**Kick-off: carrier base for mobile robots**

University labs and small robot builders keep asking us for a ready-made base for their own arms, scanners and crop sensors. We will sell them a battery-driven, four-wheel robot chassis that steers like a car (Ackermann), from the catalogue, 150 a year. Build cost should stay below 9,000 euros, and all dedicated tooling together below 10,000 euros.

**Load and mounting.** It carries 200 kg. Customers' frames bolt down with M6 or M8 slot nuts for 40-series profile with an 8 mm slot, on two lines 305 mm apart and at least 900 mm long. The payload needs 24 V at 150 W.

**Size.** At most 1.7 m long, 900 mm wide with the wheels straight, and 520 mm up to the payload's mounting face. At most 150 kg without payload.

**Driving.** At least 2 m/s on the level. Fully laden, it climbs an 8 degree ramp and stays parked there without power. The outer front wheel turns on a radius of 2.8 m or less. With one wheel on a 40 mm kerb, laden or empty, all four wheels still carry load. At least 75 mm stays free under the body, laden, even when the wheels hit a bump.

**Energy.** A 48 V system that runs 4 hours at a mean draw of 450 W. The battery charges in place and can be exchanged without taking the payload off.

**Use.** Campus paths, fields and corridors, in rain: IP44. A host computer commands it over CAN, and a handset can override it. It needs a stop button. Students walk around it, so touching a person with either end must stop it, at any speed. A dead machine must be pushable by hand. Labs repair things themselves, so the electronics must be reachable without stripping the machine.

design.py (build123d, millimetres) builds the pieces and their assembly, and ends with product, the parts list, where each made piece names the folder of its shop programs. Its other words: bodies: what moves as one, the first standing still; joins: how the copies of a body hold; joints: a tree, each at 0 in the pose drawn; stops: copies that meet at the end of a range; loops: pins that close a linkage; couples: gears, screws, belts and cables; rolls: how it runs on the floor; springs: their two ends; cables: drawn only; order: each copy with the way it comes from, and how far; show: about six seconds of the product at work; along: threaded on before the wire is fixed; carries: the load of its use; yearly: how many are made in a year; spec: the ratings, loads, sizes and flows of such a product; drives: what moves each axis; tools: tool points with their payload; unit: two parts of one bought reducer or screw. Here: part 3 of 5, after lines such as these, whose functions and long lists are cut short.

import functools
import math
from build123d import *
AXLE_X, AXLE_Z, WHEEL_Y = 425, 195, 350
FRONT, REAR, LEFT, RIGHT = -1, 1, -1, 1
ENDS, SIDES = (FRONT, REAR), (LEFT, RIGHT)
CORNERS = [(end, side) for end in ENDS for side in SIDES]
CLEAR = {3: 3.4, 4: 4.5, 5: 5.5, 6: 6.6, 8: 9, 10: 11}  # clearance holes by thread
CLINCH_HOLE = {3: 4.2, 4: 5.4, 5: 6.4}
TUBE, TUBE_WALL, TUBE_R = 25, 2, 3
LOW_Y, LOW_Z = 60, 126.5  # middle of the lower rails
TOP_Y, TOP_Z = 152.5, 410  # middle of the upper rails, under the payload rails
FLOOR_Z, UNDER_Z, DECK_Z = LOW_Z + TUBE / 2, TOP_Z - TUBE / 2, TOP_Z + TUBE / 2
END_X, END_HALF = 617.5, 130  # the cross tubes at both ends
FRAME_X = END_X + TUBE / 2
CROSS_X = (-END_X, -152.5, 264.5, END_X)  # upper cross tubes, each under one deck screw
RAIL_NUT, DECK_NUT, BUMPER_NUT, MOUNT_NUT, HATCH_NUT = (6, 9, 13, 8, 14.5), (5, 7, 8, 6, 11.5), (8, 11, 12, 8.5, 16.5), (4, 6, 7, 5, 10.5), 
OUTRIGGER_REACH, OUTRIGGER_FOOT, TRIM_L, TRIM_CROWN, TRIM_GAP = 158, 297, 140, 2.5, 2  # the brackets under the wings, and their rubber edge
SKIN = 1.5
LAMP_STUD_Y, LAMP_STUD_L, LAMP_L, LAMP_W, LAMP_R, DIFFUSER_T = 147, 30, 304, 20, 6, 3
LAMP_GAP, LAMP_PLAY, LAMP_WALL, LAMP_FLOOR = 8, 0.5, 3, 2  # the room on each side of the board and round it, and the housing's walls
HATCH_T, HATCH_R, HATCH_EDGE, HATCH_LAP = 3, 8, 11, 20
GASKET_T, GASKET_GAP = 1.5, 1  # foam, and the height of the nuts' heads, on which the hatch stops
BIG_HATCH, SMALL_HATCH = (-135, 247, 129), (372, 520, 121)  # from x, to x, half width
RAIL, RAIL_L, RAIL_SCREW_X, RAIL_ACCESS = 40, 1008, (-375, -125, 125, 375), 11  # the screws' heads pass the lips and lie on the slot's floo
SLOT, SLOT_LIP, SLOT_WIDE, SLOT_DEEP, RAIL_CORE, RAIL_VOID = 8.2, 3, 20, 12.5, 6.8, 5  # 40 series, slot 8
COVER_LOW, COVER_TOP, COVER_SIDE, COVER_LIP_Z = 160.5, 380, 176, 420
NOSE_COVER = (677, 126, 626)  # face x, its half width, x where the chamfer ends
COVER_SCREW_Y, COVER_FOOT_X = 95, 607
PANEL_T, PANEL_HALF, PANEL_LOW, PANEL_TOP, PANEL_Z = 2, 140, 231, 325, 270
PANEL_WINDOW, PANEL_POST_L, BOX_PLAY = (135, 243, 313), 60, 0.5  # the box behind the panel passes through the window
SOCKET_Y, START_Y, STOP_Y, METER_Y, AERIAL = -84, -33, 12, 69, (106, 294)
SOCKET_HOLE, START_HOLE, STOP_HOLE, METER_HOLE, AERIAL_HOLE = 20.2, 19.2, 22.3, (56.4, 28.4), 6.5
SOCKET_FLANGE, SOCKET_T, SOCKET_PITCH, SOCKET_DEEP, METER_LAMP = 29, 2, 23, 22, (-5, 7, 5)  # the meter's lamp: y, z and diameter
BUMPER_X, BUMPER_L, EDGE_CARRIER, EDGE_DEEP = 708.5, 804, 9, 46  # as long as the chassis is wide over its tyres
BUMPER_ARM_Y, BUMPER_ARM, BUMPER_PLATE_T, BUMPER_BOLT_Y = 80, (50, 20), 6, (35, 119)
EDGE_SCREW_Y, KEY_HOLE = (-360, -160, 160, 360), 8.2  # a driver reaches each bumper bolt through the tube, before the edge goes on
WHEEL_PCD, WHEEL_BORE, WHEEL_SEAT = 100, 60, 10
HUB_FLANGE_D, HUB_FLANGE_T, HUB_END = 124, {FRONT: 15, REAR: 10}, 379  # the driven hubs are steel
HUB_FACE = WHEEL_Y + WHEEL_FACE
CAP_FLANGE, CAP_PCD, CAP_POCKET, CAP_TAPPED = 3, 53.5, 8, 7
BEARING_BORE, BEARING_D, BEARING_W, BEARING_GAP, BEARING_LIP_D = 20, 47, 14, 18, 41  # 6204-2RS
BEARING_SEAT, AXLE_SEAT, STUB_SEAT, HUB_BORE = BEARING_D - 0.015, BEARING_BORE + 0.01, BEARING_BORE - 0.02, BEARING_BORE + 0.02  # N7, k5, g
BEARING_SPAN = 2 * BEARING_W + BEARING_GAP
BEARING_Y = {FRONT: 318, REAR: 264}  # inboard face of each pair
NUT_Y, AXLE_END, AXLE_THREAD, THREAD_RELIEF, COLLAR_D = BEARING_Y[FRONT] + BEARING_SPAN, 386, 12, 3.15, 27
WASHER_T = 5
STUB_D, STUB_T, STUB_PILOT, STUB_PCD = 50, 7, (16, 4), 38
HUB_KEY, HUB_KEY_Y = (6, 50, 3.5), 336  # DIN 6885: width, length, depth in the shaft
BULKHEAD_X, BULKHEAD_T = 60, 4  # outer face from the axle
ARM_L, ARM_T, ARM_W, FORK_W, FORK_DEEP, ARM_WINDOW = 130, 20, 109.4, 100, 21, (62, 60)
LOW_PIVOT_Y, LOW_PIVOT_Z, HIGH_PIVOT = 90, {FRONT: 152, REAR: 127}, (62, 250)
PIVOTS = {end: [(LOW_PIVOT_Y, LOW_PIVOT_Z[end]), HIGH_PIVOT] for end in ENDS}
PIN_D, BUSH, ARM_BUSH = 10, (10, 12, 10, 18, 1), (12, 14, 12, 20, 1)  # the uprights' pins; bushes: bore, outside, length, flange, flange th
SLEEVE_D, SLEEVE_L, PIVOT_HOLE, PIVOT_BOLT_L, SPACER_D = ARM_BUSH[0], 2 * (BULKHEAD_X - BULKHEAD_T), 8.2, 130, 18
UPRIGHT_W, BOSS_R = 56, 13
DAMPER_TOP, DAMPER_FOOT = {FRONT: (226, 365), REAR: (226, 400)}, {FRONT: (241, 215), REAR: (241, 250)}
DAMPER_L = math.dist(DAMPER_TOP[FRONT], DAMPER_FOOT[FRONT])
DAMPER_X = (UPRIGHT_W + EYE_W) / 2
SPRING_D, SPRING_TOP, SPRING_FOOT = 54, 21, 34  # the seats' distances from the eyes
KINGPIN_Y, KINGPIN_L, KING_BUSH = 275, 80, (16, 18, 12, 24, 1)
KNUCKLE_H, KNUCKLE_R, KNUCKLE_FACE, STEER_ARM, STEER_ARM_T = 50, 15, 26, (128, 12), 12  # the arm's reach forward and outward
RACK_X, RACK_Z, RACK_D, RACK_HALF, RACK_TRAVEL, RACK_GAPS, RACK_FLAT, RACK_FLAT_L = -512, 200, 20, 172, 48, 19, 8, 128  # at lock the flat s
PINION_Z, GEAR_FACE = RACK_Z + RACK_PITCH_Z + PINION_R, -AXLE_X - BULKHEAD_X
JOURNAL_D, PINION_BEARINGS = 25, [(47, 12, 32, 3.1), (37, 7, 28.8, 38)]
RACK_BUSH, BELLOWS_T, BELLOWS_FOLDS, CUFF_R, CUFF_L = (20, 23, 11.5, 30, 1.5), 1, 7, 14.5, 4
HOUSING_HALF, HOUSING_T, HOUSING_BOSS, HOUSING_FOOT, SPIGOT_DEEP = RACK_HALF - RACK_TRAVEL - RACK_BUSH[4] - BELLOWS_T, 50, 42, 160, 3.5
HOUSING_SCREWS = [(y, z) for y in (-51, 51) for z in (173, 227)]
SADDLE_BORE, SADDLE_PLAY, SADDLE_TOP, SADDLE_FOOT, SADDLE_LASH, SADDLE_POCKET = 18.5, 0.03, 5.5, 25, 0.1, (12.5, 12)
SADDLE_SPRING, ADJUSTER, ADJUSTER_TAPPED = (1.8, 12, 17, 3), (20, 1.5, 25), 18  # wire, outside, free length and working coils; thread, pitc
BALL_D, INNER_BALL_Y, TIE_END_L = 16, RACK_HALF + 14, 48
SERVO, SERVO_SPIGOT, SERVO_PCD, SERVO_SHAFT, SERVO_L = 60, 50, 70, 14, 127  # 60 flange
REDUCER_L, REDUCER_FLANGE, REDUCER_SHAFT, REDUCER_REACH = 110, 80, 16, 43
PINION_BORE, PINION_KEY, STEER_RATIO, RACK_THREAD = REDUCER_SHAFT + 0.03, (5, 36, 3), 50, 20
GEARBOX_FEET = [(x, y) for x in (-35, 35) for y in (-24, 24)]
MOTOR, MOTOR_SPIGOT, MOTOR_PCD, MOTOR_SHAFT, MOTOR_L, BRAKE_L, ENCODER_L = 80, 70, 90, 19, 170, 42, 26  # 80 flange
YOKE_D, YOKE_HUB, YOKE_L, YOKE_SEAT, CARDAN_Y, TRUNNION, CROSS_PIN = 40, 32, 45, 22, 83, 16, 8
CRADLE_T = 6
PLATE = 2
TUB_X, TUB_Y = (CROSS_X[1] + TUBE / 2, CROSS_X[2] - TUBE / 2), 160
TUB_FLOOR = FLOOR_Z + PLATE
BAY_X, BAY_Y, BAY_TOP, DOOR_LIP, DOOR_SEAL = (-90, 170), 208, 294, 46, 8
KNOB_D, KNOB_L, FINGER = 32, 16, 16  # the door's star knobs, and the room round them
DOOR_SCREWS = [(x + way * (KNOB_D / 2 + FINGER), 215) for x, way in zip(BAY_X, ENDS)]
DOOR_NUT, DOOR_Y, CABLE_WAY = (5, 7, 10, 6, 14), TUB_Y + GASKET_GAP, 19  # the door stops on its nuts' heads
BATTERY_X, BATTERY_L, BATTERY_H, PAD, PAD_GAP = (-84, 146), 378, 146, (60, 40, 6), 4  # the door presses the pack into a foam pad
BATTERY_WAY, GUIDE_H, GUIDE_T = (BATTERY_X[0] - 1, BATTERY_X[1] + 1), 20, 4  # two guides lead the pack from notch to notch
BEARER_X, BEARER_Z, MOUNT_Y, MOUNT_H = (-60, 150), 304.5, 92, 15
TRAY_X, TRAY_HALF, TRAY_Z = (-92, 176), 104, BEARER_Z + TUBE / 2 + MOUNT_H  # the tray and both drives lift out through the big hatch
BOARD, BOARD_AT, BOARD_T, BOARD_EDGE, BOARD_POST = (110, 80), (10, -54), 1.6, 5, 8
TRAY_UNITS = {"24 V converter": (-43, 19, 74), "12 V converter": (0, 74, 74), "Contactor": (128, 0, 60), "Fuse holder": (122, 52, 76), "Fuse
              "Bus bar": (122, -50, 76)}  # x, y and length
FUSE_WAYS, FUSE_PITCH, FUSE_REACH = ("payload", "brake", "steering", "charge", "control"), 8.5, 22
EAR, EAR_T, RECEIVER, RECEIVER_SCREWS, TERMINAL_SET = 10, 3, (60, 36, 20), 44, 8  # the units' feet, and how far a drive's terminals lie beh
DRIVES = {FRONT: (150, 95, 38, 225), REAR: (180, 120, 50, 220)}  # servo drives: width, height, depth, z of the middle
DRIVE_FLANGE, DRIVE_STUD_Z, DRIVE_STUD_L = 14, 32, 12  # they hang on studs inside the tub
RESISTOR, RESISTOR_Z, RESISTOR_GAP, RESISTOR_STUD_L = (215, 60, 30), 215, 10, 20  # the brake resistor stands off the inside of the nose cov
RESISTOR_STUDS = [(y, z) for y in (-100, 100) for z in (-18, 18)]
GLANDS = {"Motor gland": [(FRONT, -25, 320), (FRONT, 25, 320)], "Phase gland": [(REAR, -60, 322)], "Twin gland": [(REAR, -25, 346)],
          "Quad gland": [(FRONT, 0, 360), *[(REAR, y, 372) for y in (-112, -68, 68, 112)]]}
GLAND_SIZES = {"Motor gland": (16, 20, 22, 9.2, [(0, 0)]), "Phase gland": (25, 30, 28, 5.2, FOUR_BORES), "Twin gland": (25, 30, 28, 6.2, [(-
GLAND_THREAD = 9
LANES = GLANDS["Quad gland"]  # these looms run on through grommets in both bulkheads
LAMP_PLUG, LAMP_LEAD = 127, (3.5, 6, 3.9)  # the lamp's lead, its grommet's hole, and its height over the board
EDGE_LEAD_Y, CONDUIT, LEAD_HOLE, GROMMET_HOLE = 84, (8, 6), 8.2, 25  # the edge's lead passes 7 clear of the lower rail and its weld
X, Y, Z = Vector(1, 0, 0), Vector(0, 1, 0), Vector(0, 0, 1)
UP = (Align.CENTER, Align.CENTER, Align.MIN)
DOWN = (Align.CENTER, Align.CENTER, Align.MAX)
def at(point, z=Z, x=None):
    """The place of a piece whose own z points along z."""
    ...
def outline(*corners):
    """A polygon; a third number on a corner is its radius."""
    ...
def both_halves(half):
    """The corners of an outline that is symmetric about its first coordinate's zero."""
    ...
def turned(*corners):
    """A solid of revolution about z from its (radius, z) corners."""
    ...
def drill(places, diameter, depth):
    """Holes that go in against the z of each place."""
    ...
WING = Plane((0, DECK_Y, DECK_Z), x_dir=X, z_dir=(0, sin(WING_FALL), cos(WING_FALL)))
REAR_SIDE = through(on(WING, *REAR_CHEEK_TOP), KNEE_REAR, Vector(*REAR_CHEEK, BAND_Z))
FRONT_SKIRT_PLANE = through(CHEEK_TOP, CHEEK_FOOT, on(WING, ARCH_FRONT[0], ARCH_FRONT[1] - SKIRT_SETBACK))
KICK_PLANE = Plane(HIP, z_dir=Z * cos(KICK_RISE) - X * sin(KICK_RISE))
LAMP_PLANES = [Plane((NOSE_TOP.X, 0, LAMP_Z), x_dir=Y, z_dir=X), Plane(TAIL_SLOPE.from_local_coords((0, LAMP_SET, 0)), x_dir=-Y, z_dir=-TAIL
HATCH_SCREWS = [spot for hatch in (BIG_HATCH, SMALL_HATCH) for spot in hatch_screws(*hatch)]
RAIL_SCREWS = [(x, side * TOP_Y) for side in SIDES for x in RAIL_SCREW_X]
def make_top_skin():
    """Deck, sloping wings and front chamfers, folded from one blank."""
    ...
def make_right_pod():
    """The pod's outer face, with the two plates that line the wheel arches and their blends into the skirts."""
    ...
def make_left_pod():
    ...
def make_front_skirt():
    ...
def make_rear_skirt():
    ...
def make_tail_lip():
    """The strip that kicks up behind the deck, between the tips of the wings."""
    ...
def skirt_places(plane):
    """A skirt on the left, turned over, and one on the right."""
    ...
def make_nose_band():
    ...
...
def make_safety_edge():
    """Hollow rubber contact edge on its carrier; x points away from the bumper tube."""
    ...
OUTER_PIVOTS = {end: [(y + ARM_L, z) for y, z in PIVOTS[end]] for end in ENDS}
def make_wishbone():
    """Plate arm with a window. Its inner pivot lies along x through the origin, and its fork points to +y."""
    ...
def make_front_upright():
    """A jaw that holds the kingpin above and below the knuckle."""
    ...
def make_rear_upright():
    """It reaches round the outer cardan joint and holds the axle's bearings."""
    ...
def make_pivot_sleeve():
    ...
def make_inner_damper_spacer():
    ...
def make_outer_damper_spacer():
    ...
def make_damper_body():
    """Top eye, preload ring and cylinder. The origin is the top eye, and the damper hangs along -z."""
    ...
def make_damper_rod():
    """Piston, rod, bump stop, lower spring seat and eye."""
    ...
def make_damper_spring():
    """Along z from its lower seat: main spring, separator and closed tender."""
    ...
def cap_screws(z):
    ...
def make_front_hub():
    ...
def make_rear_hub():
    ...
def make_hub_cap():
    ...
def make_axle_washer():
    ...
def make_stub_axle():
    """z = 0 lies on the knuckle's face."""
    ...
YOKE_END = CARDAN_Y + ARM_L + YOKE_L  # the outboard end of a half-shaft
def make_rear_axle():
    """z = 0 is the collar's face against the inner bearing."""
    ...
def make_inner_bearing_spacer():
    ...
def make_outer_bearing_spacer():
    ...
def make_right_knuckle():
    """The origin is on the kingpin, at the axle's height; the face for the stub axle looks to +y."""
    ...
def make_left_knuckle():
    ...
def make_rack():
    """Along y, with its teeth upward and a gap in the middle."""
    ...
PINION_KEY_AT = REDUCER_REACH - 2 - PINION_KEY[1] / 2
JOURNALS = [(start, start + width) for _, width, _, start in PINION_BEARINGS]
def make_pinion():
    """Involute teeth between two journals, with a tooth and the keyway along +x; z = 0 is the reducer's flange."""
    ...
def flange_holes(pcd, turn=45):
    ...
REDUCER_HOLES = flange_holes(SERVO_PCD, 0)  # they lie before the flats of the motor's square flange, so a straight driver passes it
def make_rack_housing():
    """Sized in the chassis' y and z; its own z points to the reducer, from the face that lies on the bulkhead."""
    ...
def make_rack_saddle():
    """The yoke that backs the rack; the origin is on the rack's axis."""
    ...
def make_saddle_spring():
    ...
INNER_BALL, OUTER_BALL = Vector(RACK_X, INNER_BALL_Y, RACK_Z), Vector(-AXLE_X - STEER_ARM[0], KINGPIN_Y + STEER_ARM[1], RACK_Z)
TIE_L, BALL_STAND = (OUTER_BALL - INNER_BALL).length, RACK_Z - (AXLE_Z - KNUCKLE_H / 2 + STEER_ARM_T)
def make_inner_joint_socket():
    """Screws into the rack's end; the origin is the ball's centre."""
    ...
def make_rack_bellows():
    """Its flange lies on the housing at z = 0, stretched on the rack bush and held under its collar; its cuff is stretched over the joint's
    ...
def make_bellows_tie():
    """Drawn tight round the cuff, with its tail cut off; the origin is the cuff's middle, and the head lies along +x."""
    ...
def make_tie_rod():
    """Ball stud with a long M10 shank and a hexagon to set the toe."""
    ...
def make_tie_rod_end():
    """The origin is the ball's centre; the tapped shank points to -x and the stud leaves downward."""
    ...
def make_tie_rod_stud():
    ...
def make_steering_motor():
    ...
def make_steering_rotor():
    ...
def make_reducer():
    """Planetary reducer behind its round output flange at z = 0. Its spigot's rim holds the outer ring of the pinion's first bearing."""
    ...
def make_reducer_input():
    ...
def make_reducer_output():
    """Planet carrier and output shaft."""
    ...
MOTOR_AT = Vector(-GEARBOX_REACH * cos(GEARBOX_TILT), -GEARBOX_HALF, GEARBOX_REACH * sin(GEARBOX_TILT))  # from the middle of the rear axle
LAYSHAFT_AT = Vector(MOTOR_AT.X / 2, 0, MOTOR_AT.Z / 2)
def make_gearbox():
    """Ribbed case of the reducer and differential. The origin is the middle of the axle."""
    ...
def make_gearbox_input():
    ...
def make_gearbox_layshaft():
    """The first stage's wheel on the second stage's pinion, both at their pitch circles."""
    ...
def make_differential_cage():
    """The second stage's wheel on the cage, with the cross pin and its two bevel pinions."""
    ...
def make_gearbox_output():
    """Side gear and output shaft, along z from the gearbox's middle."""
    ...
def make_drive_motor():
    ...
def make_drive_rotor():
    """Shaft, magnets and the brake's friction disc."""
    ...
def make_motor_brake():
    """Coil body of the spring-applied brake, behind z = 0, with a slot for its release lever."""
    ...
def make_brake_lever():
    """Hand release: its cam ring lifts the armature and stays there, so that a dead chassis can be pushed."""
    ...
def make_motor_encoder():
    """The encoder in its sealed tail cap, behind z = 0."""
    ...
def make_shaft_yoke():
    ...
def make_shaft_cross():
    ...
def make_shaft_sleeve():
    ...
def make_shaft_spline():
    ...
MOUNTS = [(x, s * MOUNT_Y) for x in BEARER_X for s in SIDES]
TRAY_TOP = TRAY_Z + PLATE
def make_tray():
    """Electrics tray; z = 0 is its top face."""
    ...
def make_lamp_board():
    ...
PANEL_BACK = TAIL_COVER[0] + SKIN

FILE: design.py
def unit_base(name, width, height):
    """The body of a bought unit on the tray, with an ear at each end."""
    length = TRAY_UNITS[name][2]
    with BuildPart() as base:
        with BuildSketch():
            RectangleRounded(length, width, 3)
        extrude(amount=height)
        with BuildSketch():
            RectangleRounded(length + 2 * EAR, 14, 3)
            with GridLocations(length + EAR, 0, 2, 1):
                Circle(CLEAR[4] / 2, mode=Mode.SUBTRACT)
        extrude(amount=EAR_T)
    return base.part


def terminals(spots, z, size=8, height=6):
    with Locations(*[(*spot, z) for spot in spots]):
        Box(size, size, height, align=UP)


def converter(name):
    with BuildPart() as case:
        add(unit_base(name, 54, 28))
        with Locations((-8, 0, 28)):
            with GridLocations(0, 7, 1, 7):
                Box(60, 3.5, 12, mode=Mode.SUBTRACT)
        terminals([(30, y) for y in range(-20, 21, 10)], 28)
    return case.part


def make_converter_24():
    return converter("24 V converter")


def make_converter_12():
    return converter("12 V converter")


def make_contactor():
    with BuildPart() as case:
        add(unit_base("Contactor", 40, 10))
        with Locations((0, 0, 10)):
            Cylinder(19, 32, align=UP)
        terminals([(0, -10), (0, 10)], 42, 10)
        terminals([(s * 24, 12) for s in SIDES], 10, 6)
    return case.part


def make_fuse_holder():
    with BuildPart() as case:
        add(unit_base("Fuse holder", 26, 14))
        with Locations((0, 0, 14)):
            Box(40, 22, 12, align=UP)
        terminals([(s * 29, 0) for s in SIDES], 14, 10)
    return case.part


FUSE_Y = {way: (k - (len(FUSE_WAYS) - 1) / 2) * FUSE_PITCH for k, way in enumerate(FUSE_WAYS)}
FUSE_FEEDS = {"24 V": FUSE_Y["payload"], "bus": (FUSE_Y["brake"] + FUSE_Y["steering"]) / 2, "pack": (FUSE_Y["charge"] + FUSE_Y["control"]) / 2}


def make_fuse_block():
    """Five blade fuses, with their three feeds toward +x."""
    with BuildPart() as case:
        add(unit_base("Fuse block", 44, 14))
        with Locations(*[(0, y, 14) for y in FUSE_Y.values()]):
            Box(19, 5, 8, align=UP)
        terminals([(-FUSE_REACH, y) for y in FUSE_Y.values()] + [(FUSE_REACH, y) for y in FUSE_FEEDS.values()], 14, 7)
    return case.part


def make_bus_bar():
    with BuildPart() as case:
        add(unit_base("Bus bar", 40, 14))
        terminals([(x, y) for x in (-28, -14, 0, 14, 28) for y in (-11, 11)], 14, 9)
    return case.part


def servo_drive(end):
    """Its base lies on z = 0, and its terminals stand on the edge toward +y."""
    width, height, deep, _ = DRIVES[end]
    with BuildPart() as case:
        Box(width, height, deep, align=UP)
        with Locations((0, 0, deep)):
            with GridLocations(10, 0, int(width / 10) - 2, 1):
                Box(5, height, 16, mode=Mode.SUBTRACT)
        with Locations(*[(x * width / 6, height / 2, deep - TERMINAL_SET) for x in range(-2, 3)]):
            Box(width / 8, 10, 14, align=(Align.CENTER, Align.MIN, Align.CENTER))
        Box(width + 2 * DRIVE_FLANGE, height, EAR_T, align=UP)
        drill([(*hole, EAR_T) for hole in drive_holes(end)], CLEAR[4], EAR_T)
        drill([(*hole, 1) for hole in drive_holes(end)], 6, 1)  # clears the stud's flange
    return case.part


def make_steering_drive():
    return servo_drive(FRONT)


def make_traction_drive():
    return servo_drive(REAR)


def make_brake_resistor():
    """Aluminium case on a flat foot at z = 0, with two terminals toward +y."""
    length, width, height = RESISTOR
    with BuildPart() as case:
        with BuildSketch(Plane.YZ):
            add(outline(*both_halves([(width / 2, 0), (width / 2, height - 8), (width / 2 - 8, height)])))
        extrude(amount=length / 2 - 15, both=True)
        Box(length, width, PLATE, align=UP)
        drill([(*hole, PLATE) for hole in RESISTOR_STUDS], CLEAR[4], PLATE)
        with Locations(*[(s * 8, width / 2 + 3, height / 2) for s in SIDES]):
            Box(8, 6, 8)
    return case.part


BATTERY_END, BATTERY_SOCKET = BATTERY_L - BAY_Y + PAD_GAP, (BATTERY_X[1] - 50, TUB_FLOOR + 109)


def make_battery():
    """Cased pack with a handle and a keyed socket on its right end, in the chassis' coordinates."""
    middle = (sum(BATTERY_X) / 2, TUB_FLOOR + BATTERY_H / 2)
    with BuildPart() as pack:
        with Locations((middle[0], BATTERY_END - BATTERY_L / 2, middle[1])):
            Box(BATTERY_X[1] - BATTERY_X[0], BATTERY_L, BATTERY_H)
        chamfer(pack.edges(), 4)
        with BuildSketch(Plane.XY.offset(middle[1] - 20)):
            with Locations((middle[0], BATTERY_END)):
                RectangleRounded(130, 2 * (BAY_Y - BATTERY_END), 12)
                RectangleRounded(106, 2 * (BAY_Y - BATTERY_END - 10), 4, mode=Mode.SUBTRACT)
        extrude(amount=14)
        with Locations((BATTERY_SOCKET[0], BATTERY_END, BATTERY_SOCKET[1])):
            Box(48, 22, 40, align=(Align.CENTER, Align.MIN, Align.CENTER))
    return pack.part


def make_battery_pad():
    with BuildPart() as pad:
        Box(*PAD, align=UP)
    return pad.part


RECEIVER_FEET = [at((s * RECEIVER_SCREWS / 2, 0, 0), -Z) for s in SIDES]


def make_receiver():
    with BuildPart() as case:
        with BuildSketch():
            RectangleRounded(*RECEIVER[:2], 3)
        extrude(amount=RECEIVER[2])
        drill(RECEIVER_FEET, 4, 8)
    return case.part


# Panel fittings: z = 0 is the panel's front
def panel_nut(thread, across, height):
    with BuildPart() as nut:
        with BuildSketch(Plane.XY.offset(-PANEL_T)):
            RegularPolygon(across / 2, 6, major_radius=False)
            Circle(thread / 2, mode=Mode.SUBTRACT)
        extrude(amount=-height)
    return nut.part


def make_stop_body():
    with BuildPart() as body:
        add(turned((0, -0.5), (6.05, -0.5), (6.05, 7), (13, 7), (14, 0), (11, 0), (11, -14), (10.5, -14), (10.5, -38), (0, -38)))
    return body.part


def make_stop_head():
    with BuildPart() as head:
        add(turned((0, 4), (6, 4), (6, 11), (14, 11), (15, 13), (15, 20), (13, 23), (8, 24.5), (0, 25)))
        with Locations((0, 0, 16.5)):
            with PolarLocations(15.6, 12):  # grip flutes
                Cylinder(1.4, 12, mode=Mode.SUBTRACT)
    return head.part


def make_stop_nut():
    return panel_nut(22, 27, 5)


def make_start_body():
    with BuildPart() as body:
        add(turned((0, -2), (8, -2), (8, 2), (10, 2), (11, 0), (9.5, 0), (9.5, -16), (8, -16), (8, -32), (0, -32)))
    return body.part


def make_start_lens():
    with BuildPart() as lens:
        add(turned((0, -2), (8, -2), (8, 2), (0, 2.5)))
    return lens.part


def make_start_nut():
    return panel_nut(19, 22, 3)


def make_socket_body():
    """Round socket with a square flange."""
    with BuildPart() as body:
        with BuildSketch():
            RectangleRounded(SOCKET_FLANGE, SOCKET_FLANGE, 3)
            with Locations(*SOCKET_HOLES):
                Circle(CLEAR[3] / 2, mode=Mode.SUBTRACT)
        extrude(amount=SOCKET_T)
        add(turned((0, 6), (8, 6), (8, 12), (11, 12), (11, 0), (10, 0), (10, -12), (8, -12), (8, -SOCKET_DEEP), (0, -SOCKET_DEEP)))
    return body.part


def make_socket_cap():
    """Knurled dust cap, with the ring of its tether."""
    with BuildPart() as cap:
        add(turned((11, 5), (13.5, 5), (13.5, 17), (12, 19), (0, 19), (0, 12), (11, 12)))
        with Locations((0, 0, 12)):
            with PolarLocations(14.2, 10, 18):
                Cylinder(1.5, 14, mode=Mode.SUBTRACT)
        with BuildSketch(Plane.XY.offset(14)):
            with Locations((20.5, -3)):
                Circle(8)
                Circle(6.5, mode=Mode.SUBTRACT)
        extrude(amount=1.5)
    return cap.part


def make_meter():
    """Snap-in voltmeter; its bezel has a moulded sealing lip."""
    width, height = METER_HOLE[0] - 0.4, METER_HOLE[1] - 0.4
    with BuildPart() as case:
        Box(width + 5, height + 5, 2.5, align=UP)
        Box(width, height, 22, align=DOWN)
        with BuildSketch(Plane.XZ):  # sprung barbs
            add(outline(*both_halves([(width / 2 + 0.7, -PANEL_T - 0.05), (width / 2 - 0.1, -10)])))
        extrude(amount=5, both=True)
        with Locations(*[(s * (width / 2 - 2), 0, -1) for s in SIDES]):
            Box(1.6, height, 17, align=DOWN, mode=Mode.SUBTRACT)
        with Locations((0, 0, 2.5)):
            Box(width - 6, height - 5, 1.5, align=DOWN, mode=Mode.SUBTRACT)
    return case.part


def make_meter_window():
    with BuildPart() as window:
        with Locations((0, 0, 1)):
            Box(METER_HOLE[0] - 6.4, METER_HOLE[1] - 5.4, 1.2, align=UP)
        with Locations(METER_LAMP[:2]):
            Hole(METER_LAMP[2] / 2)
    return window.part


def make_meter_lamp():
    r = METER_LAMP[2] / 2
    with BuildPart() as lens:
        add(turned((0, 1), (r, 1), (r, 2.2), (r - 1, 2.6), (0, 2.7)))
    return lens.part


def make_aerial():
    with BuildPart() as stub:
        add(turned((0, 26), (4.5, 26), (6, 24), (6, 0), (3, 0), (3, -11), (0, -11)))
    return stub.part


def make_aerial_nut():
    return panel_nut(6, 9, 2.5)


# ================================================================ Standard parts
def screw(kind, thread, length):
    """ISO 4762, 7380 and 10642 socket screws."""
    key = {"ISO4762": {3: 2.5, 4: 3, 5: 4, 6: 5, 8: 6, 10: 8}}.get(kind, {3: 2, 4: 2.5, 5: 3, 6: 4, 8: 5, 10: 6})[thread]
    r, dome = thread / 2, {3: 5.7, 4: 7.6, 5: 9.5, 6: 10.5, 8: 14, 10: 17.5}[thread] / 2
    cap = {3: 5.5, 4: 7, 5: 8.5, 6: 10, 8: 13, 10: 16}[thread] / 2
    head = {"ISO4762": [(r, 0), (cap, 0), (cap, 0.9 * thread), (0.9 * cap, thread), (0, thread)],
            "ISO7380": [(r, 0), (dome, 0), (dome, 0.08 * thread), (0.9 * dome, 0.22 * thread), (0.68 * dome, 0.43 * thread), (0.42 * dome, 0.55 * thread), (0, 0.55 * thread)],
            "ISO10642": [(r, -0.62 * thread), (1.12 * thread, 0), (0, 0)]}[kind]
    with BuildPart() as part:
        add(turned((0, -length), (0.8 * r, -length), (r, 0.2 * r - length), *head))
        with BuildSketch(Plane.XY.offset(head[-1][1])):
            RegularPolygon(key / 2, 6, major_radius=False)
        extrude(amount=-0.4 * thread, mode=Mode.SUBTRACT)
    return part.part


def shoulder_screw(shoulder, length, thread, tail, head, high, key):
    """ISO 7379; z = 0 is the end of its shoulder."""
    with BuildPart() as part:
        add(turned((0, -tail), (thread / 2 - 0.8, -tail), (thread / 2, 0.8 - tail), (thread / 2, 0), (shoulder / 2, 0), (shoulder / 2, length), (head / 2, length), (head / 2, length + high - 0.7),
                   (head / 2 - 0.7, length + high), (0, length + high)))
        with BuildSketch(Plane.XY.offset(length + high)):
            RegularPolygon(key / 2, 6, major_radius=False)
        extrude(amount=-0.6 * high, mode=Mode.SUBTRACT)
    return part.part


def nut(thread, across, height, collar=0.0):
    """Hexagon nut, with the collar of a nylon insert if it has one."""
    with BuildPart() as part:
        with BuildSketch():
            RegularPolygon(across / 2, 6, major_radius=False)
        extrude(amount=height)
        if collar:
            Cylinder(0.45 * across, height + collar, align=UP)
        Hole(thread / 2)
    return part.part


def ring(outside, bore, height, start=0.0):
    with BuildPart() as part:
        add(turned((bore / 2, start), (outside / 2, start), (outside / 2, start + height), (bore / 2, start + height)))
    return part.part

def bearing_rings(outside, bore, width, collar):
    rings = []
    for size, bead, mode in (((collar, bore), width / 5, Mode.ADD), ((outside, collar + 0.6), width / 5 + 0.04, Mode.SUBTRACT)):
        with BuildPart() as part:
            add(ring(*size, width))
            chamfer(part.edges().filter_by(GeomType.CIRCLE), 0.3)
            with Locations((0, 0, width / 2)):
                Torus(collar / 2 + 0.15, bead, mode=mode)
        rings.append(part.part)
    return rings


def flanged_bush(bore, outside, length, flange, thick):
    """z = 0 is the underside of its flange; the bore is drawn as it is when pressed in."""
    with BuildPart() as part:
        add(turned((bore / 2 + 0.03, thick), (flange / 2, thick), (flange / 2, 0), (outside / 2, 0), (outside / 2, thick - length + 0.8), (outside / 2 - 0.4, thick - length), (bore / 2 + 0.03, thick - length)))
    return part.part


def clinch_nut(thread, outside, height):
    with BuildPart() as part:
        add(turned((thread / 2, -0.9), (CLINCH_HOLE[thread] / 2, -0.9), (CLINCH_HOLE[thread] / 2, 0), (outside / 2, 0), (outside / 2, height), (thread / 2, height)))
    return part.part


def rivet_nut(thread, hole, head, neck, length, high=0.0, closed=False):
    """z = 0 is the face that it is set in; a head without height is countersunk."""
    r, bore, end = hole / 2, 0.56 * thread, length + 3 * closed
    top = [(r, 0), (head / 2, 0), (head / 2, high), (bore, high)] if high else [(r, r - head / 2), (head / 2, 0), (bore, 0)]
    with BuildPart() as part:
        add(turned((thread / 2, -neck), (thread / 2, -length), *[(0, -length), (0, -end)] * closed, (r - 0.4, -end), (r, 0.4 - end), *top, (bore, -neck)))
    return part.part


def gland(thread, across, height, bore, spots):
    """Cable gland with its dome nut; z = 0 is the outer face of the wall."""
    r = across / 2
    with BuildPart() as part:
        add(turned((0, -GLAND_THREAD), (thread / 2, -GLAND_THREAD), (thread / 2, 0), (r - 1, 0), (r - 1, height - 5), (r - 4, height), (0, height)))
        for start, length in ((0, 4), (8, 8)):
            with BuildSketch(Plane.XY.offset(start)):
                RegularPolygon(r, 6, major_radius=False)
            extrude(amount=length)
        drill([(*spot, height) for spot in spots], bore, height + GLAND_THREAD)
    return part.part


def parallel_key(width, length, _):
    """It lies along z and stands along +x from the keyway's floor."""
    with BuildPart() as part:
        with BuildSketch(Plane.YZ):
            SlotOverall(length, width, rotation=90)
        extrude(amount=width)
    return part.part


INTERNAL_CIRCLIP_T = 1.75  # ring thickness
INTERNAL_CIRCLIP_LUG = 6.4  # height of the lugs, across the ring
INTERNAL_CIRCLIP_B = 4.4  # ring's width opposite the gap
INTERNAL_CIRCLIP_HOLE = 2.5  # plier holes
INTERNAL_CIRCLIP_GROOVE = 49.5  # groove diameter
INTERNAL_CIRCLIP_GAP = 7.3  # gap between the lugs, fitted


def make_internal_circlip_ring():
    outer = INTERNAL_CIRCLIP_GROOVE / 2  # it presses on the groove's floor
    reach, across = outer - INTERNAL_CIRCLIP_LUG + INTERNAL_CIRCLIP_HOLE, INTERNAL_CIRCLIP_GAP / 2 + INTERNAL_CIRCLIP_HOLE  # a plier hole from the middle of the ring, and of the gap
    turn = math.asin(across / reach)
    with BuildPart() as ring:
        with BuildSketch() as flat:
            Circle(outer + INTERNAL_CIRCLIP_B)
            with Locations((0, -0.2 * INTERNAL_CIRCLIP_B)):
                Circle(outer - 0.8 * INTERNAL_CIRCLIP_B, mode=Mode.SUBTRACT)  # off centre: the ring thins towards its lugs
            with Locations(Location((0, 0, 0), (0, 0, math.degrees(turn)))):
                with Locations((-INTERNAL_CIRCLIP_GAP / 4, -outer)):
                    Rectangle(2 * INTERNAL_CIRCLIP_HOLE + INTERNAL_CIRCLIP_GAP / 2, 2 * INTERNAL_CIRCLIP_LUG)
            mirror(about=Plane.YZ)
            Circle(outer, mode=Mode.INTERSECT)
            Rectangle(INTERNAL_CIRCLIP_GAP, 2 * outer, align=(Align.CENTER, Align.MAX), mode=Mode.SUBTRACT)
            fillet(flat.vertices(), 0.2 * INTERNAL_CIRCLIP_B)
            with Locations(*[(side * across, -reach * math.cos(turn)) for side in (-1, 1)]):
                Circle(INTERNAL_CIRCLIP_HOLE / 2, mode=Mode.SUBTRACT)  # for the pliers
        extrude(amount=INTERNAL_CIRCLIP_T)
    return ring.part


def make_adjuster():
    thread, pitch, length = ADJUSTER
    with BuildPart() as part:
        Cylinder(thread / 2, length, align=DOWN)
        chamfer(part.edges().filter_by(GeomType.CIRCLE), pitch / 2)
        with BuildSketch():
            RegularPolygon(5, 6, major_radius=False)
        extrude(amount=-10, mode=Mode.SUBTRACT)
    return part.part


def weld_stud(thread, length):
    r = thread / 2
    with BuildPart() as stud:
        add(turned((0, 0), (r + 0.75, 0), (r + 0.75, 0.8), (r, 0.8), (r, length), (0, length)))
    return stud.part


def make_door_knob():
    with BuildPart() as part:
        add(turned((0, -KNOB_L), (2.5, -KNOB_L), (2.5, 0), (6, 0), (6, 10), (KNOB_D / 2, 12), (KNOB_D / 2, 19), (KNOB_D / 2 - 2, 21), (0, 21)))
        with Locations((0, 0, 10)):
            with PolarLocations(KNOB_D / 2 + 2, 7):
                Cylinder(5, 11, align=UP, mode=Mode.SUBTRACT)
    return part.part


def make_rubber_mount():
    with BuildPart() as mount:
        add(turned((0, -10), (2, -10), (2, 0), (7.5, 0), (7.5, MOUNT_H), (2, MOUNT_H), (2, MOUNT_H + 10), (0, MOUNT_H + 10)))
    return mount.part


def make_grommet():
    """z = 0 is the face of the bulkhead."""
    r, t = GROMMET_HOLE / 2, BULKHEAD_T
    with BuildPart() as grommet:
        add(turned((r - 3, 2, 0.8), (r + 3, 2, 0.8), (r + 3, 0), (r, 0), (r, -t), (r + 0.8, -t), (r - 1, -t - 3), (r - 3, -t - 3, 0.8)))
    return grommet.part


def make_lamp_grommet():
    """z = 0 is the outside of the lamp housing's wall."""
    bore, r = LAMP_LEAD[0] / 2, LAMP_LEAD[1] / 2
    with BuildPart() as grommet:
        add(turned((bore, 2), (r + 1, 2, 0.5), (r + 1, 0), (r, 0), (r, -LAMP_WALL), (r + 0.5, -LAMP_WALL), (r - 0.5, -LAMP_WALL - 1), (bore, -LAMP_WALL - 1)))
    return grommet.part


# ================================================================ Places
FRONTS, REARS = CORNERS[:2], CORNERS[2:]
HERE, DECK_TOP = Location(), DECK_Z + SKIN
HALF_TURN = {FRONT: Rot(0, 0, 180), REAR: HERE}
PANEL_X = PANEL_BACK + PANEL_T
LAMP_STUDS = [Location(plane) * Pos(*hole) for plane in LAMP_PLANES for hole in LAMP_HOLES]


def spot(corner, y, z=AXLE_Z, x=0):
    """A point of a corner: x from its axle, y outward."""
    return Vector(corner[0] * AXLE_X + x, corner[1] * y, z)


def outward(corner, y, z=0):
    """For pieces that are drawn on the right side."""
    return Pos(spot(corner, y, z)) * Rot(0, 0, 90 - 90 * corner[1])


def on_axle(corner, y, way=1, x=X):
    return at(spot(corner, y), Y * corner[1] * way, x)


def on_pin(corner, pivot, x, way):
    return at(spot(corner, *pivot, x), X * way)


def frame_pins(corner):
    """The three bolts of a corner that pass through the bulkheads, each with the side of its head. The dampers' bolt draws out toward the middle of the chassis, with the shell on."""
    return [(PIVOTS[corner[0]][0], -1), (HIGH_PIVOT, corner[0]), (DAMPER_TOP[corner[0]], -corner[0])]


def upright_pins(corner):
    return [*[(pivot, corner[0]) for pivot in OUTER_PIVOTS[corner[0]]], (DAMPER_FOOT[corner[0]], 1)]


def damper_way(corner):
    return (spot(corner, *DAMPER_TOP[corner[0]]) - spot(corner, *DAMPER_FOOT[corner[0]])).normalized()


def ball(point, side):
    return Vector(point.X, side * point.Y, point.Z)


def tie_way(side):
    return (ball(OUTER_BALL, side) - ball(INNER_BALL, side)).normalized()


def on_panel(y, z, x=PANEL_X, way=1):
    return at((x, y, z), X * way)


def on_tray(name, x=0, y=0, z=0):
    return Vector(*TRAY_UNITS[name][:2], TRAY_TOP) + (x, y, z)


def across_rail(end, z):
    return Pos(end, 0, z) * Rot(0, 0, 90)


DAMPERS = [at(spot(c, *DAMPER_TOP[c[0]], s * DAMPER_X), damper_way(c), X) for c in CORNERS for s in SIDES]
BEARINGS = [on_axle(c, BEARING_Y[c[0]] + k * (BEARING_W + BEARING_GAP)) for c in CORNERS for k in range(2)]
STEERING = at((GEAR_FACE, 0, PINION_Z), -X, -Z)
SADDLE = Pos(RACK_X, 0, RACK_Z)
STEERING_MOTOR = at((GEAR_FACE + REDUCER_L, 0, PINION_Z), -X, Y * -1)
DRIVE_MOTOR = at(Vector(AXLE_X, 0, AXLE_Z) + MOTOR_AT, Y, -X)
EDGE_X = BUMPER_X + TUBE / 2
BUMPER_BOLTS = [(end, s * y) for end in ENDS for y in BUMPER_BOLT_Y for s in SIDES]
COVER_SCREWS = [(end, s * COVER_SCREW_Y) for end in ENDS for s in SIDES]
OUTRIGGERS = [(x, s) for s in SIDES for x in BEARER_X]
DRIVE_PLACES = {end: tub_wall(end, 0, DRIVES[end][3], PLATE) * Rot(0, 180, 180 * (end == FRONT)) for end in ENDS}
DRIVE_STUDS = [DRIVE_PLACES[end] * Pos(*hole) for end in ENDS for hole in drive_holes(end)]
RESISTOR_PLACE = at((-NOSE_COVER[0], 0, RESISTOR_Z), X)
SOCKETS = [on_panel(SOCKET_Y, PANEL_Z), PAYLOAD_PLACE]  # the charge inlet and the payload's supply
BIG_GLANDS = GLANDS["Phase gland"] + GLANDS["Twin gland"] + GLANDS["Quad gland"]
TRIM_AT = Location(WING) * Pos(0, OUTRIGGER_REACH - TRIM_L / 2 - 6, -TRIM_GAP)

if __name__ == "__main__":
    lower_rail, upper_rail, end_tube, cross_tube, post, bearer = make_lower_rail(), make_upper_rail(), make_end_tube(), make_cross_tube(), make_post(), make_tray_bearer()
    front_bulkhead, rear_bulkhead, front_skirt, rear_skirt, payload_rail = make_front_bulkhead(), make_rear_bulkhead(), make_front_skirt(), make_rear_skirt(), make_payload_rail()
    bumper_tube, bumper_arm, bumper_plate, safety_edge = make_bumper_tube(), make_bumper_arm(), make_bumper_plate(), make_safety_edge()
    wishbone, front_upright, rear_upright, inner_spacer, outer_spacer = make_wishbone(), make_front_upright(), make_rear_upright(), make_inner_damper_spacer(), make_outer_damper_spacer()
    damper_body, damper_rod, damper_spring = make_damper_body(), make_damper_rod(), make_damper_spring()
    stub_axle, rear_axle, front_hub, rear_hub, hub_cap, tyre, rim = make_stub_axle(), make_rear_axle(), make_front_hub(), make_rear_hub(), make_hub_cap(), make_tyre(), make_rim()
    inner_distance, outer_distance, circlip = make_inner_bearing_spacer(), make_outer_bearing_spacer(), make_internal_circlip_ring()
    inner_ring, outer_ring = bearing_rings(BEARING_D, BEARING_BORE, BEARING_W, 28.6)
    socket, tie_rod, tie_end, tie_stud = make_inner_joint_socket(), make_tie_rod(), make_tie_rod_end(), make_tie_rod_stud()
    output, yoke, cross, shaft_sleeve, shaft_spline = make_gearbox_output(), make_shaft_yoke(), make_shaft_cross(), make_shaft_sleeve(), make_shaft_spline()
    arm_bush, pivot_bush, king_bush, rack_bush = flanged_bush(*ARM_BUSH), flanged_bush(*BUSH), flanged_bush(*KING_BUSH), flanged_bush(*RACK_BUSH)
    pivot_sleeve, pivot_bolt, pivot_nut, battery_guide = make_pivot_sleeve(), screw("ISO4762", 8, PIVOT_BOLT_L), nut(8, 13, 6.4, 1.6), make_battery_guide()
    (near_inner, near_outer), (far_inner, far_outer) = [bearing_rings(outside, JOURNAL_D, width, collar) for outside, width, collar, _ in PINION_BEARINGS]
    upright_pin, kingpin = shoulder_screw(PIN_D, FORK_W, 8, 13, 16, 7, 5), shoulder_screw(KING_BUSH[0], KINGPIN_L, 12, 18, 24, 11, 8)
    m3_nut, m4_nut, m8_nut, m10_nut, m12_nut, jam_nut = nut(3, 5.5, 2.4, 1.6), nut(4, 7, 3.2, 1.8), nut(8, 13, 6.8, 2.4), nut(10, 16, 8.4, 3), nut(12, 18, 10.8, 3.6), nut(10, 16, 5)
    m3_clinch, m5_clinch, axle_washer, cross_pin, hub_key = clinch_nut(3, 6.3, 1.5), clinch_nut(5, 8.7, 2), make_axle_washer(), ring(CROSS_PIN, 5, YOKE_HUB, -YOKE_HUB / 2), parallel_key(*HUB_KEY)
    m3_button, m4_button, m5_button, hatch_screw = screw("ISO7380", 3, 8), screw("ISO7380", 4, 8), screw("ISO7380", 5, 16), screw("ISO10642", 3, 12)
    rail_screw, wheel_bolt, bumper_bolt, gearbox_bolt = screw("ISO7380", 6, 45), screw("ISO7380", 10, 25), screw("ISO4762", 8, 25), screw("ISO4762", 10, 20)
    m5_cap, m6_cap, motor_screw, housing_screw = screw("ISO4762", 5, 16), screw("ISO4762", 6, 16), screw("ISO4762", 6, 20), screw("ISO4762", 6, 65)
    edge_screw, foot_screw, foot_spacer = screw("ISO7380", 5, 10), screw("ISO7380", 5, 30), ring(10, 5.3, COVER_LOW - SKIN - FLOOR_Z)
    diffuser, lamp_board, lamp_stud, lamp_spacer = make_diffuser(), make_lamp_board(), weld_stud(3, LAMP_STUD_L), ring(7, 3.2, LAMP_GAP)
    lamp_gasket, lamp_housing, lamp_grommet, lamp_nut = make_lamp_gasket(), make_lamp_housing(), make_lamp_grommet(), nut(3, 7, 4)
    drive_stud, resistor_stud, resistor_spacer, resistor_nut = weld_stud(4, DRIVE_STUD_L), weld_stud(4, RESISTOR_STUD_L), ring(12, 5.7, RESISTOR_GAP), nut(4, 7, 3.2)
    socket_body, socket_cap, socket_screw = make_socket_body(), make_socket_cap(), screw("ISO7380", 3, 10)
    door_knob, mount, grommet, panel_post, board_post = make_door_knob(), make_rubber_mount(), make_grommet(), nut(3, 5.5, PANEL_POST_L), ring(CLINCH_HOLE[3], 3, BOARD_POST)
    rail_nut, deck_nut, conduit, cap_screw, bellows, bellows_tie = rivet_nut(*RAIL_NUT, SKIN), rivet_nut(*DECK_NUT), ring(*CONDUIT, CONDUIT_L), screw("ISO4762", 3, 8), make_rack_bellows(), make_bellows_tie()
    bumper_nut, mount_nut, hatch_nut, m4_clinch, m6_nut = rivet_nut(*BUMPER_NUT), rivet_nut(*MOUNT_NUT), rivet_nut(*HATCH_NUT, GASKET_GAP, closed=True), clinch_nut(4, 7.9, 2), nut(6, 10, 5.2, 1.8)
    door_nut = rivet_nut(*DOOR_NUT, GASKET_GAP, closed=True)
    outrigger, edge_trim, glands, small_gland_nut, big_gland_nut = make_outrigger(), make_edge_trim(), {kind: gland(*size) for kind, size in GLAND_SIZES.items()}, nut(16, 22, 5), nut(25, 32, 6)
    assembly = Compound(children=[
        *[Pos(0, s * LOW_Y, LOW_Z) * lower_rail for s in SIDES],  # Lower rail
        *[Pos(0, s * TOP_Y, TOP_Z) * upper_rail for s in SIDES],  # Upper rail
        *[HALF_TURN[end] * across_rail(END_X, LOW_Z) * end_tube for end in ENDS],  # End tube
        *[Pos(x, 0, TOP_Z) * Rot(0, 0, math.copysign(90, x)) * cross_tube for x in CROSS_X],  # Cross tube
        *[at((CROSS_X[1], s * LOW_Y, (FLOOR_Z + UNDER_Z) / 2), X, Z) * post for s in SIDES],  # Post
        *[across_rail(x, BEARER_Z) * bearer for x in BEARER_X],  # Tray bearer
        *[Pos(x, y, BEARER_Z + TUBE / 2) * mount_nut for x, y in MOUNTS],  # Mount nut
        *[at((x, 0, 0), X * s, Y * s) * outrigger for x, s in OUTRIGGERS],  # Outrigger
        *[Pos(x, 0, 0) * Rot(0, 0, 90 - 90 * s) * TRIM_AT * edge_trim for x, s in OUTRIGGERS],  # Edge trim
        *[Pos(x, y, DECK_Z) * rail_nut for x, y in RAIL_SCREWS],  # Rail nut
        *[Pos(x, 0, DECK_Z) * deck_nut for x in CROSS_X],  # Deck nut
        *[at((end * FRAME_X, y, TOP_Z), X * end) * deck_nut for end, y in COVER_SCREWS],  # Cover nut
        *[at((-AXLE_X + x, 0, 0), X) * front_bulkhead for x in (-BULKHEAD_X, BULKHEAD_X - BULKHEAD_T)],  # Front bulkhead
        *[at((AXLE_X + x, 0, 0), X) * rear_bulkhead for x in (-BULKHEAD_X, BULKHEAD_X - BULKHEAD_T)],  # Rear bulkhead
        Pos(AXLE_X, 0, FLOOR_Z - CRADLE_T) * make_cradle(),  # Cradle-1
        HERE * make_tub(),  # Tub-1
        at((0, PLATE - TUB_Y, 0), -Y) * make_left_tub_side(),  # Left tub side-1
        at((0, TUB_Y, 0), -Y) * make_right_tub_side(),  # Right tub side-1
        *[at((x, 0, TUB_FLOOR), X) * battery_guide for x in (BATTERY_WAY[0] - GUIDE_T, BATTERY_WAY[1])],  # Battery guide
        HERE * make_bay_end(),  # Bay end-1
        HERE * make_battery_door(),  # Battery door-1
        at((0, TUB_Y + GASKET_T, 0), -Y) * make_door_gasket(),  # Door gasket-1
        HERE * make_top_skin(),  # Top skin-1
        HERE * make_left_pod(),  # Left pod-1
        HERE * make_right_pod(),  # Right pod-1
        *[place * front_skirt for place in skirt_places(FRONT_SKIRT_PLANE)],  # Front skirt
        *[place * rear_skirt for place in skirt_places(REAR_SIDE)],  # Rear skirt
        Location(KICK_PLANE.offset(SKIN / 2)) * make_tail_lip(),  # Tail lip-1
        HERE * make_nose_band(),  # Nose band-1
        HERE * make_tail_band(),  # Tail band-1
        HALF_TURN[FRONT] * make_nose_cover(),  # Nose cover-1
        HALF_TURN[REAR] * make_tail_cover(),  # Tail cover-1
        Pos(sum(BIG_HATCH[:2]) / 2, 0, DECK_TOP) * make_big_gasket(),  # Big gasket-1
        Pos(sum(SMALL_HATCH[:2]) / 2, 0, DECK_TOP) * make_small_gasket(),  # Small gasket-1
        Pos(sum(BIG_HATCH[:2]) / 2, 0, DECK_TOP + GASKET_GAP) * make_big_hatch(),  # Big hatch-1
        Pos(sum(SMALL_HATCH[:2]) / 2, 0, DECK_TOP + GASKET_GAP) * make_small_hatch(),  # Small hatch-1
        *[Pos(0, s * TOP_Y, DECK_TOP + RAIL / 2) * payload_rail for s in SIDES],  # Payload rail
        *[Pos(x, y, DECK_TOP + RAIL - SLOT_DEEP) * rail_screw for x, y in RAIL_SCREWS],  # Rail screw
        *[Pos(x, y, DECK_TOP + GASKET_GAP + HATCH_T) * hatch_screw for x, y in HATCH_SCREWS],  # Hatch screw
        *[Pos(x, y, DECK_TOP) * hatch_nut for x, y in HATCH_SCREWS],  # Hatch nut
        *[Pos(x, 0, DECK_TOP) * m5_button for x in CROSS_X],  # Deck screw
        *[at((end * (FRAME_X + SKIN), y, TOP_Z), X * end) * m5_button for end, y in COVER_SCREWS],  # Cover screw
        *[at((end * END_X, y, FLOOR_Z - TUBE_WALL), -Z) * foot_screw for end, y in COVER_SCREWS],  # Foot screw
        *[Pos(end * END_X, y, FLOOR_Z) * foot_spacer for end, y in COVER_SCREWS],  # Foot spacer
        *[Pos(end * END_X, y, COVER_LOW) * m5_clinch for end, y in COVER_SCREWS],  # Foot nut
        *[at((x, TUB_Y, z), Y) * door_nut for x, z in DOOR_SCREWS],  # Door nut
        *[at((x, DOOR_Y + PLATE, z), Y) * door_knob for x, z in DOOR_SCREWS],  # Thumb screw
        *[HALF_TURN[end] * Pos(BUMPER_X, 0, LOW_Z) * Rot(0, 0, 90) * bumper_tube for end in ENDS],  # Bumper tube
        *[Pos(end * (BUMPER_X - TUBE / 2 - BUMPER_ARM_L / 2), s * BUMPER_ARM_Y, LOW_Z) * bumper_arm for end, s in CORNERS],  # Bumper arm
        *[at((end * FRAME_X, s * sum(BUMPER_BOLT_Y) / 2, LOW_Z), X * end, Y * s) * bumper_plate for end, s in CORNERS],  # Bumper plate
        *[at((end * (FRAME_X + BUMPER_PLATE_T), y, LOW_Z), X * end) * bumper_bolt for end, y in BUMPER_BOLTS],  # Bumper bolt
        *[at((end * FRAME_X, y, LOW_Z), X * end) * bumper_nut for end, y in BUMPER_BOLTS],  # Bumper nut
        *[HALF_TURN[end] * Pos(EDGE_X, 0, LOW_Z) * safety_edge for end in ENDS],  # Safety edge
        *[at((end * EDGE_X, -end * EDGE_LEAD_Y, LOW_Z), -X * end) * conduit for end in ENDS],  # Lead conduit
        *[at((end * (EDGE_X - TUBE_WALL), y, LOW_Z), -X * end) * edge_screw for end in ENDS for y in EDGE_SCREW_Y],  # Edge screw
        *[outward(c, *pivot) * wishbone for c in CORNERS for pivot in PIVOTS[c[0]]],  # Wishbone
        *[outward(c, 0) * front_upright for c in FRONTS],  # Front upright
        *[outward(c, 0) * rear_upright for c in REARS],  # Rear upright
        *[on_pin(c, pivot, s * ARM_W / 2, s) * arm_bush for c in CORNERS for pivot in PIVOTS[c[0]] for s in SIDES],  # Wishbone bush
        *[on_pin(c, pivot, s * UPRIGHT_W / 2, s) * pivot_bush for c in CORNERS for pivot in OUTER_PIVOTS[c[0]] for s in SIDES],  # Upright bush
        *[on_pin(c, pivot, -SLEEVE_L / 2, 1) * pivot_sleeve for c in CORNERS for pivot, _ in frame_pins(c)],  # Pivot sleeve
        *[on_pin(c, pivot, head * BULKHEAD_X, head) * pivot_bolt for c in CORNERS for pivot, head in frame_pins(c)],  # Frame pin
        *[on_pin(c, pivot, -head * BULKHEAD_X, -head) * pivot_nut for c in CORNERS for pivot, head in frame_pins(c)],  # Frame pin nut
        *[on_pin(c, pivot, -head * FORK_W / 2, head) * upright_pin for c in CORNERS for pivot, head in upright_pins(c)],  # Upright pin
        *[on_pin(c, pivot, -head * FORK_W / 2, -head) * m8_nut for c in CORNERS for pivot, head in upright_pins(c)],  # Upright pin nut
        *[place * damper_body for place in DAMPERS],  # Damper body
        *[place * damper_rod for place in DAMPERS],  # Damper rod
        *[place * Pos(0, 0, SPRING_FOOT - DAMPER_L) * damper_spring for place in DAMPERS],  # Damper spring
        *[on_pin(c, DAMPER_TOP[c[0]], 0.05 - UPRIGHT_W / 2, 1) * inner_spacer for c in CORNERS],  # Inner damper spacer
        *[on_pin(c, DAMPER_TOP[c[0]], s * (BULKHEAD_X - BULKHEAD_T), -s) * outer_spacer for c in CORNERS for s in SIDES],  # Outer damper spacer
        Pos(spot(FRONTS[0], KINGPIN_Y)) * make_left_knuckle(),  # Left knuckle-1
        Pos(spot(FRONTS[1], KINGPIN_Y)) * make_right_knuckle(),  # Right knuckle-1
        *[at(spot(c, KINGPIN_Y, AXLE_Z + s * KNUCKLE_H / 2), Z * s) * king_bush for c in FRONTS for s in SIDES],  # Kingpin bush
        *[Pos(spot(c, KINGPIN_Y, AXLE_Z - KINGPIN_L / 2)) * kingpin for c in FRONTS],  # Kingpin
        *[at(spot(c, KINGPIN_Y, AXLE_Z - KINGPIN_L / 2), -Z) * m12_nut for c in FRONTS],  # Kingpin nut
        *[on_axle(c, KINGPIN_Y + KNUCKLE_FACE) * stub_axle for c in FRONTS],  # Stub axle
        *[on_axle(c, KINGPIN_Y + KNUCKLE_FACE + STUB_T) * hole * m6_cap for c in FRONTS for hole in flange_holes(STUB_PCD)],  # Stub screw
        *[on_axle(c, BEARING_Y[REAR]) * rear_axle for c in REARS],  # Rear axle
        *[on_axle(c, HUB_KEY_Y) * Pos(AXLE_SEAT / 2 - HUB_KEY[2], 0, 0) * hub_key for c in REARS],  # Hub key
        *[place * inner_ring for place in BEARINGS],  # Bearing inner ring
        *[place * outer_ring for place in BEARINGS],  # Bearing outer ring
        *[place * Pos(0, 0, BEARING_W) * inner_distance for place in BEARINGS[::2]],  # Inner bearing spacer
        *[place * Pos(0, 0, BEARING_W) * outer_distance for place in BEARINGS[::2]],  # Outer bearing spacer
        *[place * Pos(0, 0, BEARING_SPAN + 0.05) * circlip for place in BEARINGS[::2]],  # Circlip
        *[on_axle(c, HUB_FACE) * front_hub for c in FRONTS],  # Front hub
        *[on_axle(c, HUB_FACE) * rear_hub for c in REARS],  # Rear hub
        *[on_axle(c, NUT_Y) * axle_washer for c in CORNERS],  # Axle washer
        *[on_axle(c, NUT_Y + WASHER_T) * m12_nut for c in CORNERS],  # Axle nut
        *[on_axle(c, HUB_END) * hub_cap for c in CORNERS],  # Hub cap
        *[on_axle(c, HUB_END) * place * cap_screw for c in CORNERS for place in cap_screws(CAP_FLANGE - 0.5)],  # Cap screw
        *[on_axle(c, WHEEL_Y) * rim for c in CORNERS],  # Rim
        *[on_axle(c, WHEEL_Y, c[0] * c[1]) * tyre for c in CORNERS],  # Tyre
        *[on_axle(c, HUB_FACE + WHEEL_SEAT) * Rot(0, 0, turn) * Pos(WHEEL_PCD / 2, 0, 0) * wheel_bolt for c in CORNERS for turn in range(0, 360, 90)],  # Wheel bolt
        at((GEAR_FACE, 0, 0), X) * make_rack_housing(),  # Rack housing-1
        *[at((GEAR_FACE - HOUSING_T, y, z), -X) * housing_screw for y, z in HOUSING_SCREWS],  # Housing screw
        *[at((GEAR_FACE + BULKHEAD_T, y, z), X) * m6_nut for y, z in HOUSING_SCREWS],  # Housing nut
        *[at((RACK_X, s * HOUSING_HALF, RACK_Z), Y * s) * bellows for s in SIDES],  # Rack bellows
        *[at((RACK_X, s * (INNER_BALL_Y - CUFF_L / 2), RACK_Z), Y * s, Z) * bellows_tie for s in SIDES],  # Bellows tie
        *[at((RACK_X, s * (HOUSING_HALF + BELLOWS_T), RACK_Z), Y * s) * rack_bush for s in SIDES],  # Rack bush
        Pos(RACK_X, 0, RACK_Z) * make_rack(),  # Rack-1
        SADDLE * make_rack_saddle(),  # Rack saddle-1
        SADDLE * Pos(0, 0, -SADDLE_FOOT - SADDLE_LASH) * make_saddle_spring(),  # Saddle spring-1
        SADDLE * at((0, 0, -SADDLE_FOOT - SADDLE_LASH - ADJUSTER[2]), -Z) * make_adjuster(),  # Saddle screw-1
        at((RACK_X, 0, HOUSING_FOOT), -Z) * nut(ADJUSTER[0], 30, 10),  # Saddle nut-1
        STEERING * make_pinion(),  # Pinion-1

        STEERING * Pos(REDUCER_SHAFT / 2 - PINION_KEY[2], 0, PINION_KEY_AT) * parallel_key(*PINION_KEY),  # Pinion key-1
        STEERING * Pos(0, 0, JOURNALS[0][0]) * near_inner,  # Pinion bearing inner ring-1
        STEERING * Pos(0, 0, JOURNALS[0][0]) * near_outer,  # Pinion bearing outer ring-1
        STEERING * Pos(0, 0, JOURNALS[1][0]) * far_inner,  # Nose bearing inner ring-1
        STEERING * Pos(0, 0, JOURNALS[1][0]) * far_outer,  # Nose bearing outer ring-1
        STEERING * make_reducer(),  # Steering reducer-1
        STEERING * make_reducer_output(),  # Reducer output-1
        STEERING_MOTOR * Rot(0, 180, 180) * make_reducer_input(),  # Reducer input-1
        *[STEERING * Pos(0, 0, -8) * hole * Rot(180, 0, 0) * m5_cap for hole in REDUCER_HOLES],  # Reducer screw
        STEERING_MOTOR * make_steering_motor(),  # Steering motor-1
        STEERING_MOTOR * make_steering_rotor(),  # Steering rotor-1
        *[STEERING_MOTOR * Pos(0, 0, -8) * hole * Rot(180, 0, 0) * m5_cap for hole in flange_holes(SERVO_PCD)],  # Steering motor screw
        *[at(ball(INNER_BALL, s), Y * s) * socket for s in SIDES],  # Inner joint socket
        *[at(ball(INNER_BALL, s), tie_way(s), Z) * tie_rod for s in SIDES],  # Tie rod
        *[at(ball(OUTER_BALL, s) - tie_way(s) * TIE_END_L, -tie_way(s), Z) * jam_nut for s in SIDES],  # Tie rod nut
        *[at(ball(OUTER_BALL, s), Z, tie_way(s)) * tie_end for s in SIDES],  # Tie rod end
        *[Pos(ball(OUTER_BALL, s)) * tie_stud for s in SIDES],  # Ball stud
        *[at(ball(OUTER_BALL, s) - Z * (BALL_STAND + STEER_ARM_T), -Z) * m10_nut for s in SIDES],  # Ball stud nut
        Pos(AXLE_X, 0, AXLE_Z) * make_gearbox(),  # Differential gearbox-1
        DRIVE_MOTOR * Rot(0, 180, 180) * make_gearbox_input(),  # Gearbox input-1
        at(Vector(AXLE_X, 0, AXLE_Z) + LAYSHAFT_AT, Y) * make_gearbox_layshaft(),  # Gearbox layshaft-1
        at((AXLE_X, 0, AXLE_Z), Y) * make_differential_cage(),  # Differential cage-1
        *[on_axle(c, 0) * output for c in REARS],  # Gearbox output
        *[at((AXLE_X + x, y, FLOOR_Z - CRADLE_T), -Z) * gearbox_bolt for x, y in GEARBOX_FEET],  # Gearbox bolt
        DRIVE_MOTOR * make_drive_motor(),  # Drive motor-1
        DRIVE_MOTOR * make_drive_rotor(),  # Drive rotor-1
        DRIVE_MOTOR * Pos(0, 0, -MOTOR_L) * make_motor_brake(),  # Motor brake-1
        DRIVE_MOTOR * Pos(0, 0, -MOTOR_L) * make_brake_lever(),  # Brake lever-1
        DRIVE_MOTOR * Pos(0, 0, -MOTOR_L - BRAKE_L) * make_motor_encoder(),  # Motor encoder-1
        *[DRIVE_MOTOR * Pos(0, 0, -8) * hole * Rot(180, 0, 0) * motor_screw for hole in flange_holes(MOTOR_PCD)],  # Drive motor screw
        *[on_axle(c, CARDAN_Y + k * ARM_L, 1 - 2 * k) * yoke for c in REARS for k in range(2)],  # Shaft yoke
        *[on_axle(c, CARDAN_Y + k * ARM_L) * cross for c in REARS for k in range(2)],  # Shaft cross
        *[on_axle(c, CARDAN_Y, -1, Z) * shaft_sleeve for c in REARS],  # Shaft sleeve
        *[on_axle(c, CARDAN_Y + ARM_L, 1, Z) * shaft_spline for c in REARS],  # Shaft spline
        *[at(spot(c, y), X) * cross_pin for c in REARS for y in (CARDAN_Y - YOKE_L + YOKE_SEAT / 2, YOKE_END - YOKE_SEAT / 2)],  # Yoke pin
        HERE * make_battery(),  # Battery-1
        at((sum(BATTERY_X) / 2, -BAY_Y, TUB_FLOOR + BATTERY_H / 2), Y) * make_battery_pad(),  # Battery pad-1
        DRIVE_PLACES[FRONT] * make_steering_drive(),  # Steering drive-1
        DRIVE_PLACES[REAR] * make_traction_drive(),  # Traction drive-1
        *[place * drive_stud for place in DRIVE_STUDS],  # Drive stud
        *[place * Pos(0, 0, EAR_T) * m4_nut for place in DRIVE_STUDS],  # Drive nut
        RESISTOR_PLACE * Pos(0, 0, RESISTOR_GAP) * make_brake_resistor(),  # Brake resistor-1
        *[RESISTOR_PLACE * Pos(*hole) * resistor_stud for hole in RESISTOR_STUDS],  # Resistor stud
        *[RESISTOR_PLACE * Pos(*hole) * resistor_spacer for hole in RESISTOR_STUDS],  # Resistor spacer
        *[RESISTOR_PLACE * Pos(*hole, RESISTOR_GAP + PLATE) * resistor_nut for hole in RESISTOR_STUDS],  # Resistor nut
        *[tub_wall(*hole) * glands["Motor gland"] for hole in GLANDS["Motor gland"]],  # Motor gland
        *[tub_wall(*hole) * glands["Phase gland"] for hole in GLANDS["Phase gland"]],  # Phase gland
        *[tub_wall(*hole) * glands["Twin gland"] for hole in GLANDS["Twin gland"]],  # Twin gland
        *[tub_wall(*hole) * glands["Quad gland"] for hole in GLANDS["Quad gland"]],  # Quad gland
        *[tub_wall(*hole, PLATE) * Rot(180, 0, 0) * small_gland_nut for hole in GLANDS["Motor gland"]],  # Small gland nut
        *[tub_wall(*hole, PLATE) * Rot(180, 0, 0) * big_gland_nut for hole in BIG_GLANDS],  # Big gland nut
        *[at((end * AXLE_X + x, y, z), X) * grommet for end, y, z in LANES for x in (BULKHEAD_T - BULKHEAD_X, BULKHEAD_X)],  # Grommet
        *[Pos(x, y, TRAY_Z - MOUNT_H) * mount for x, y in MOUNTS],  # Rubber mount
        *[Pos(x, y, TRAY_TOP) * m4_nut for x, y in MOUNTS],  # Tray nut
        Pos(0, 0, TRAY_TOP) * make_tray(),  # Tray-1
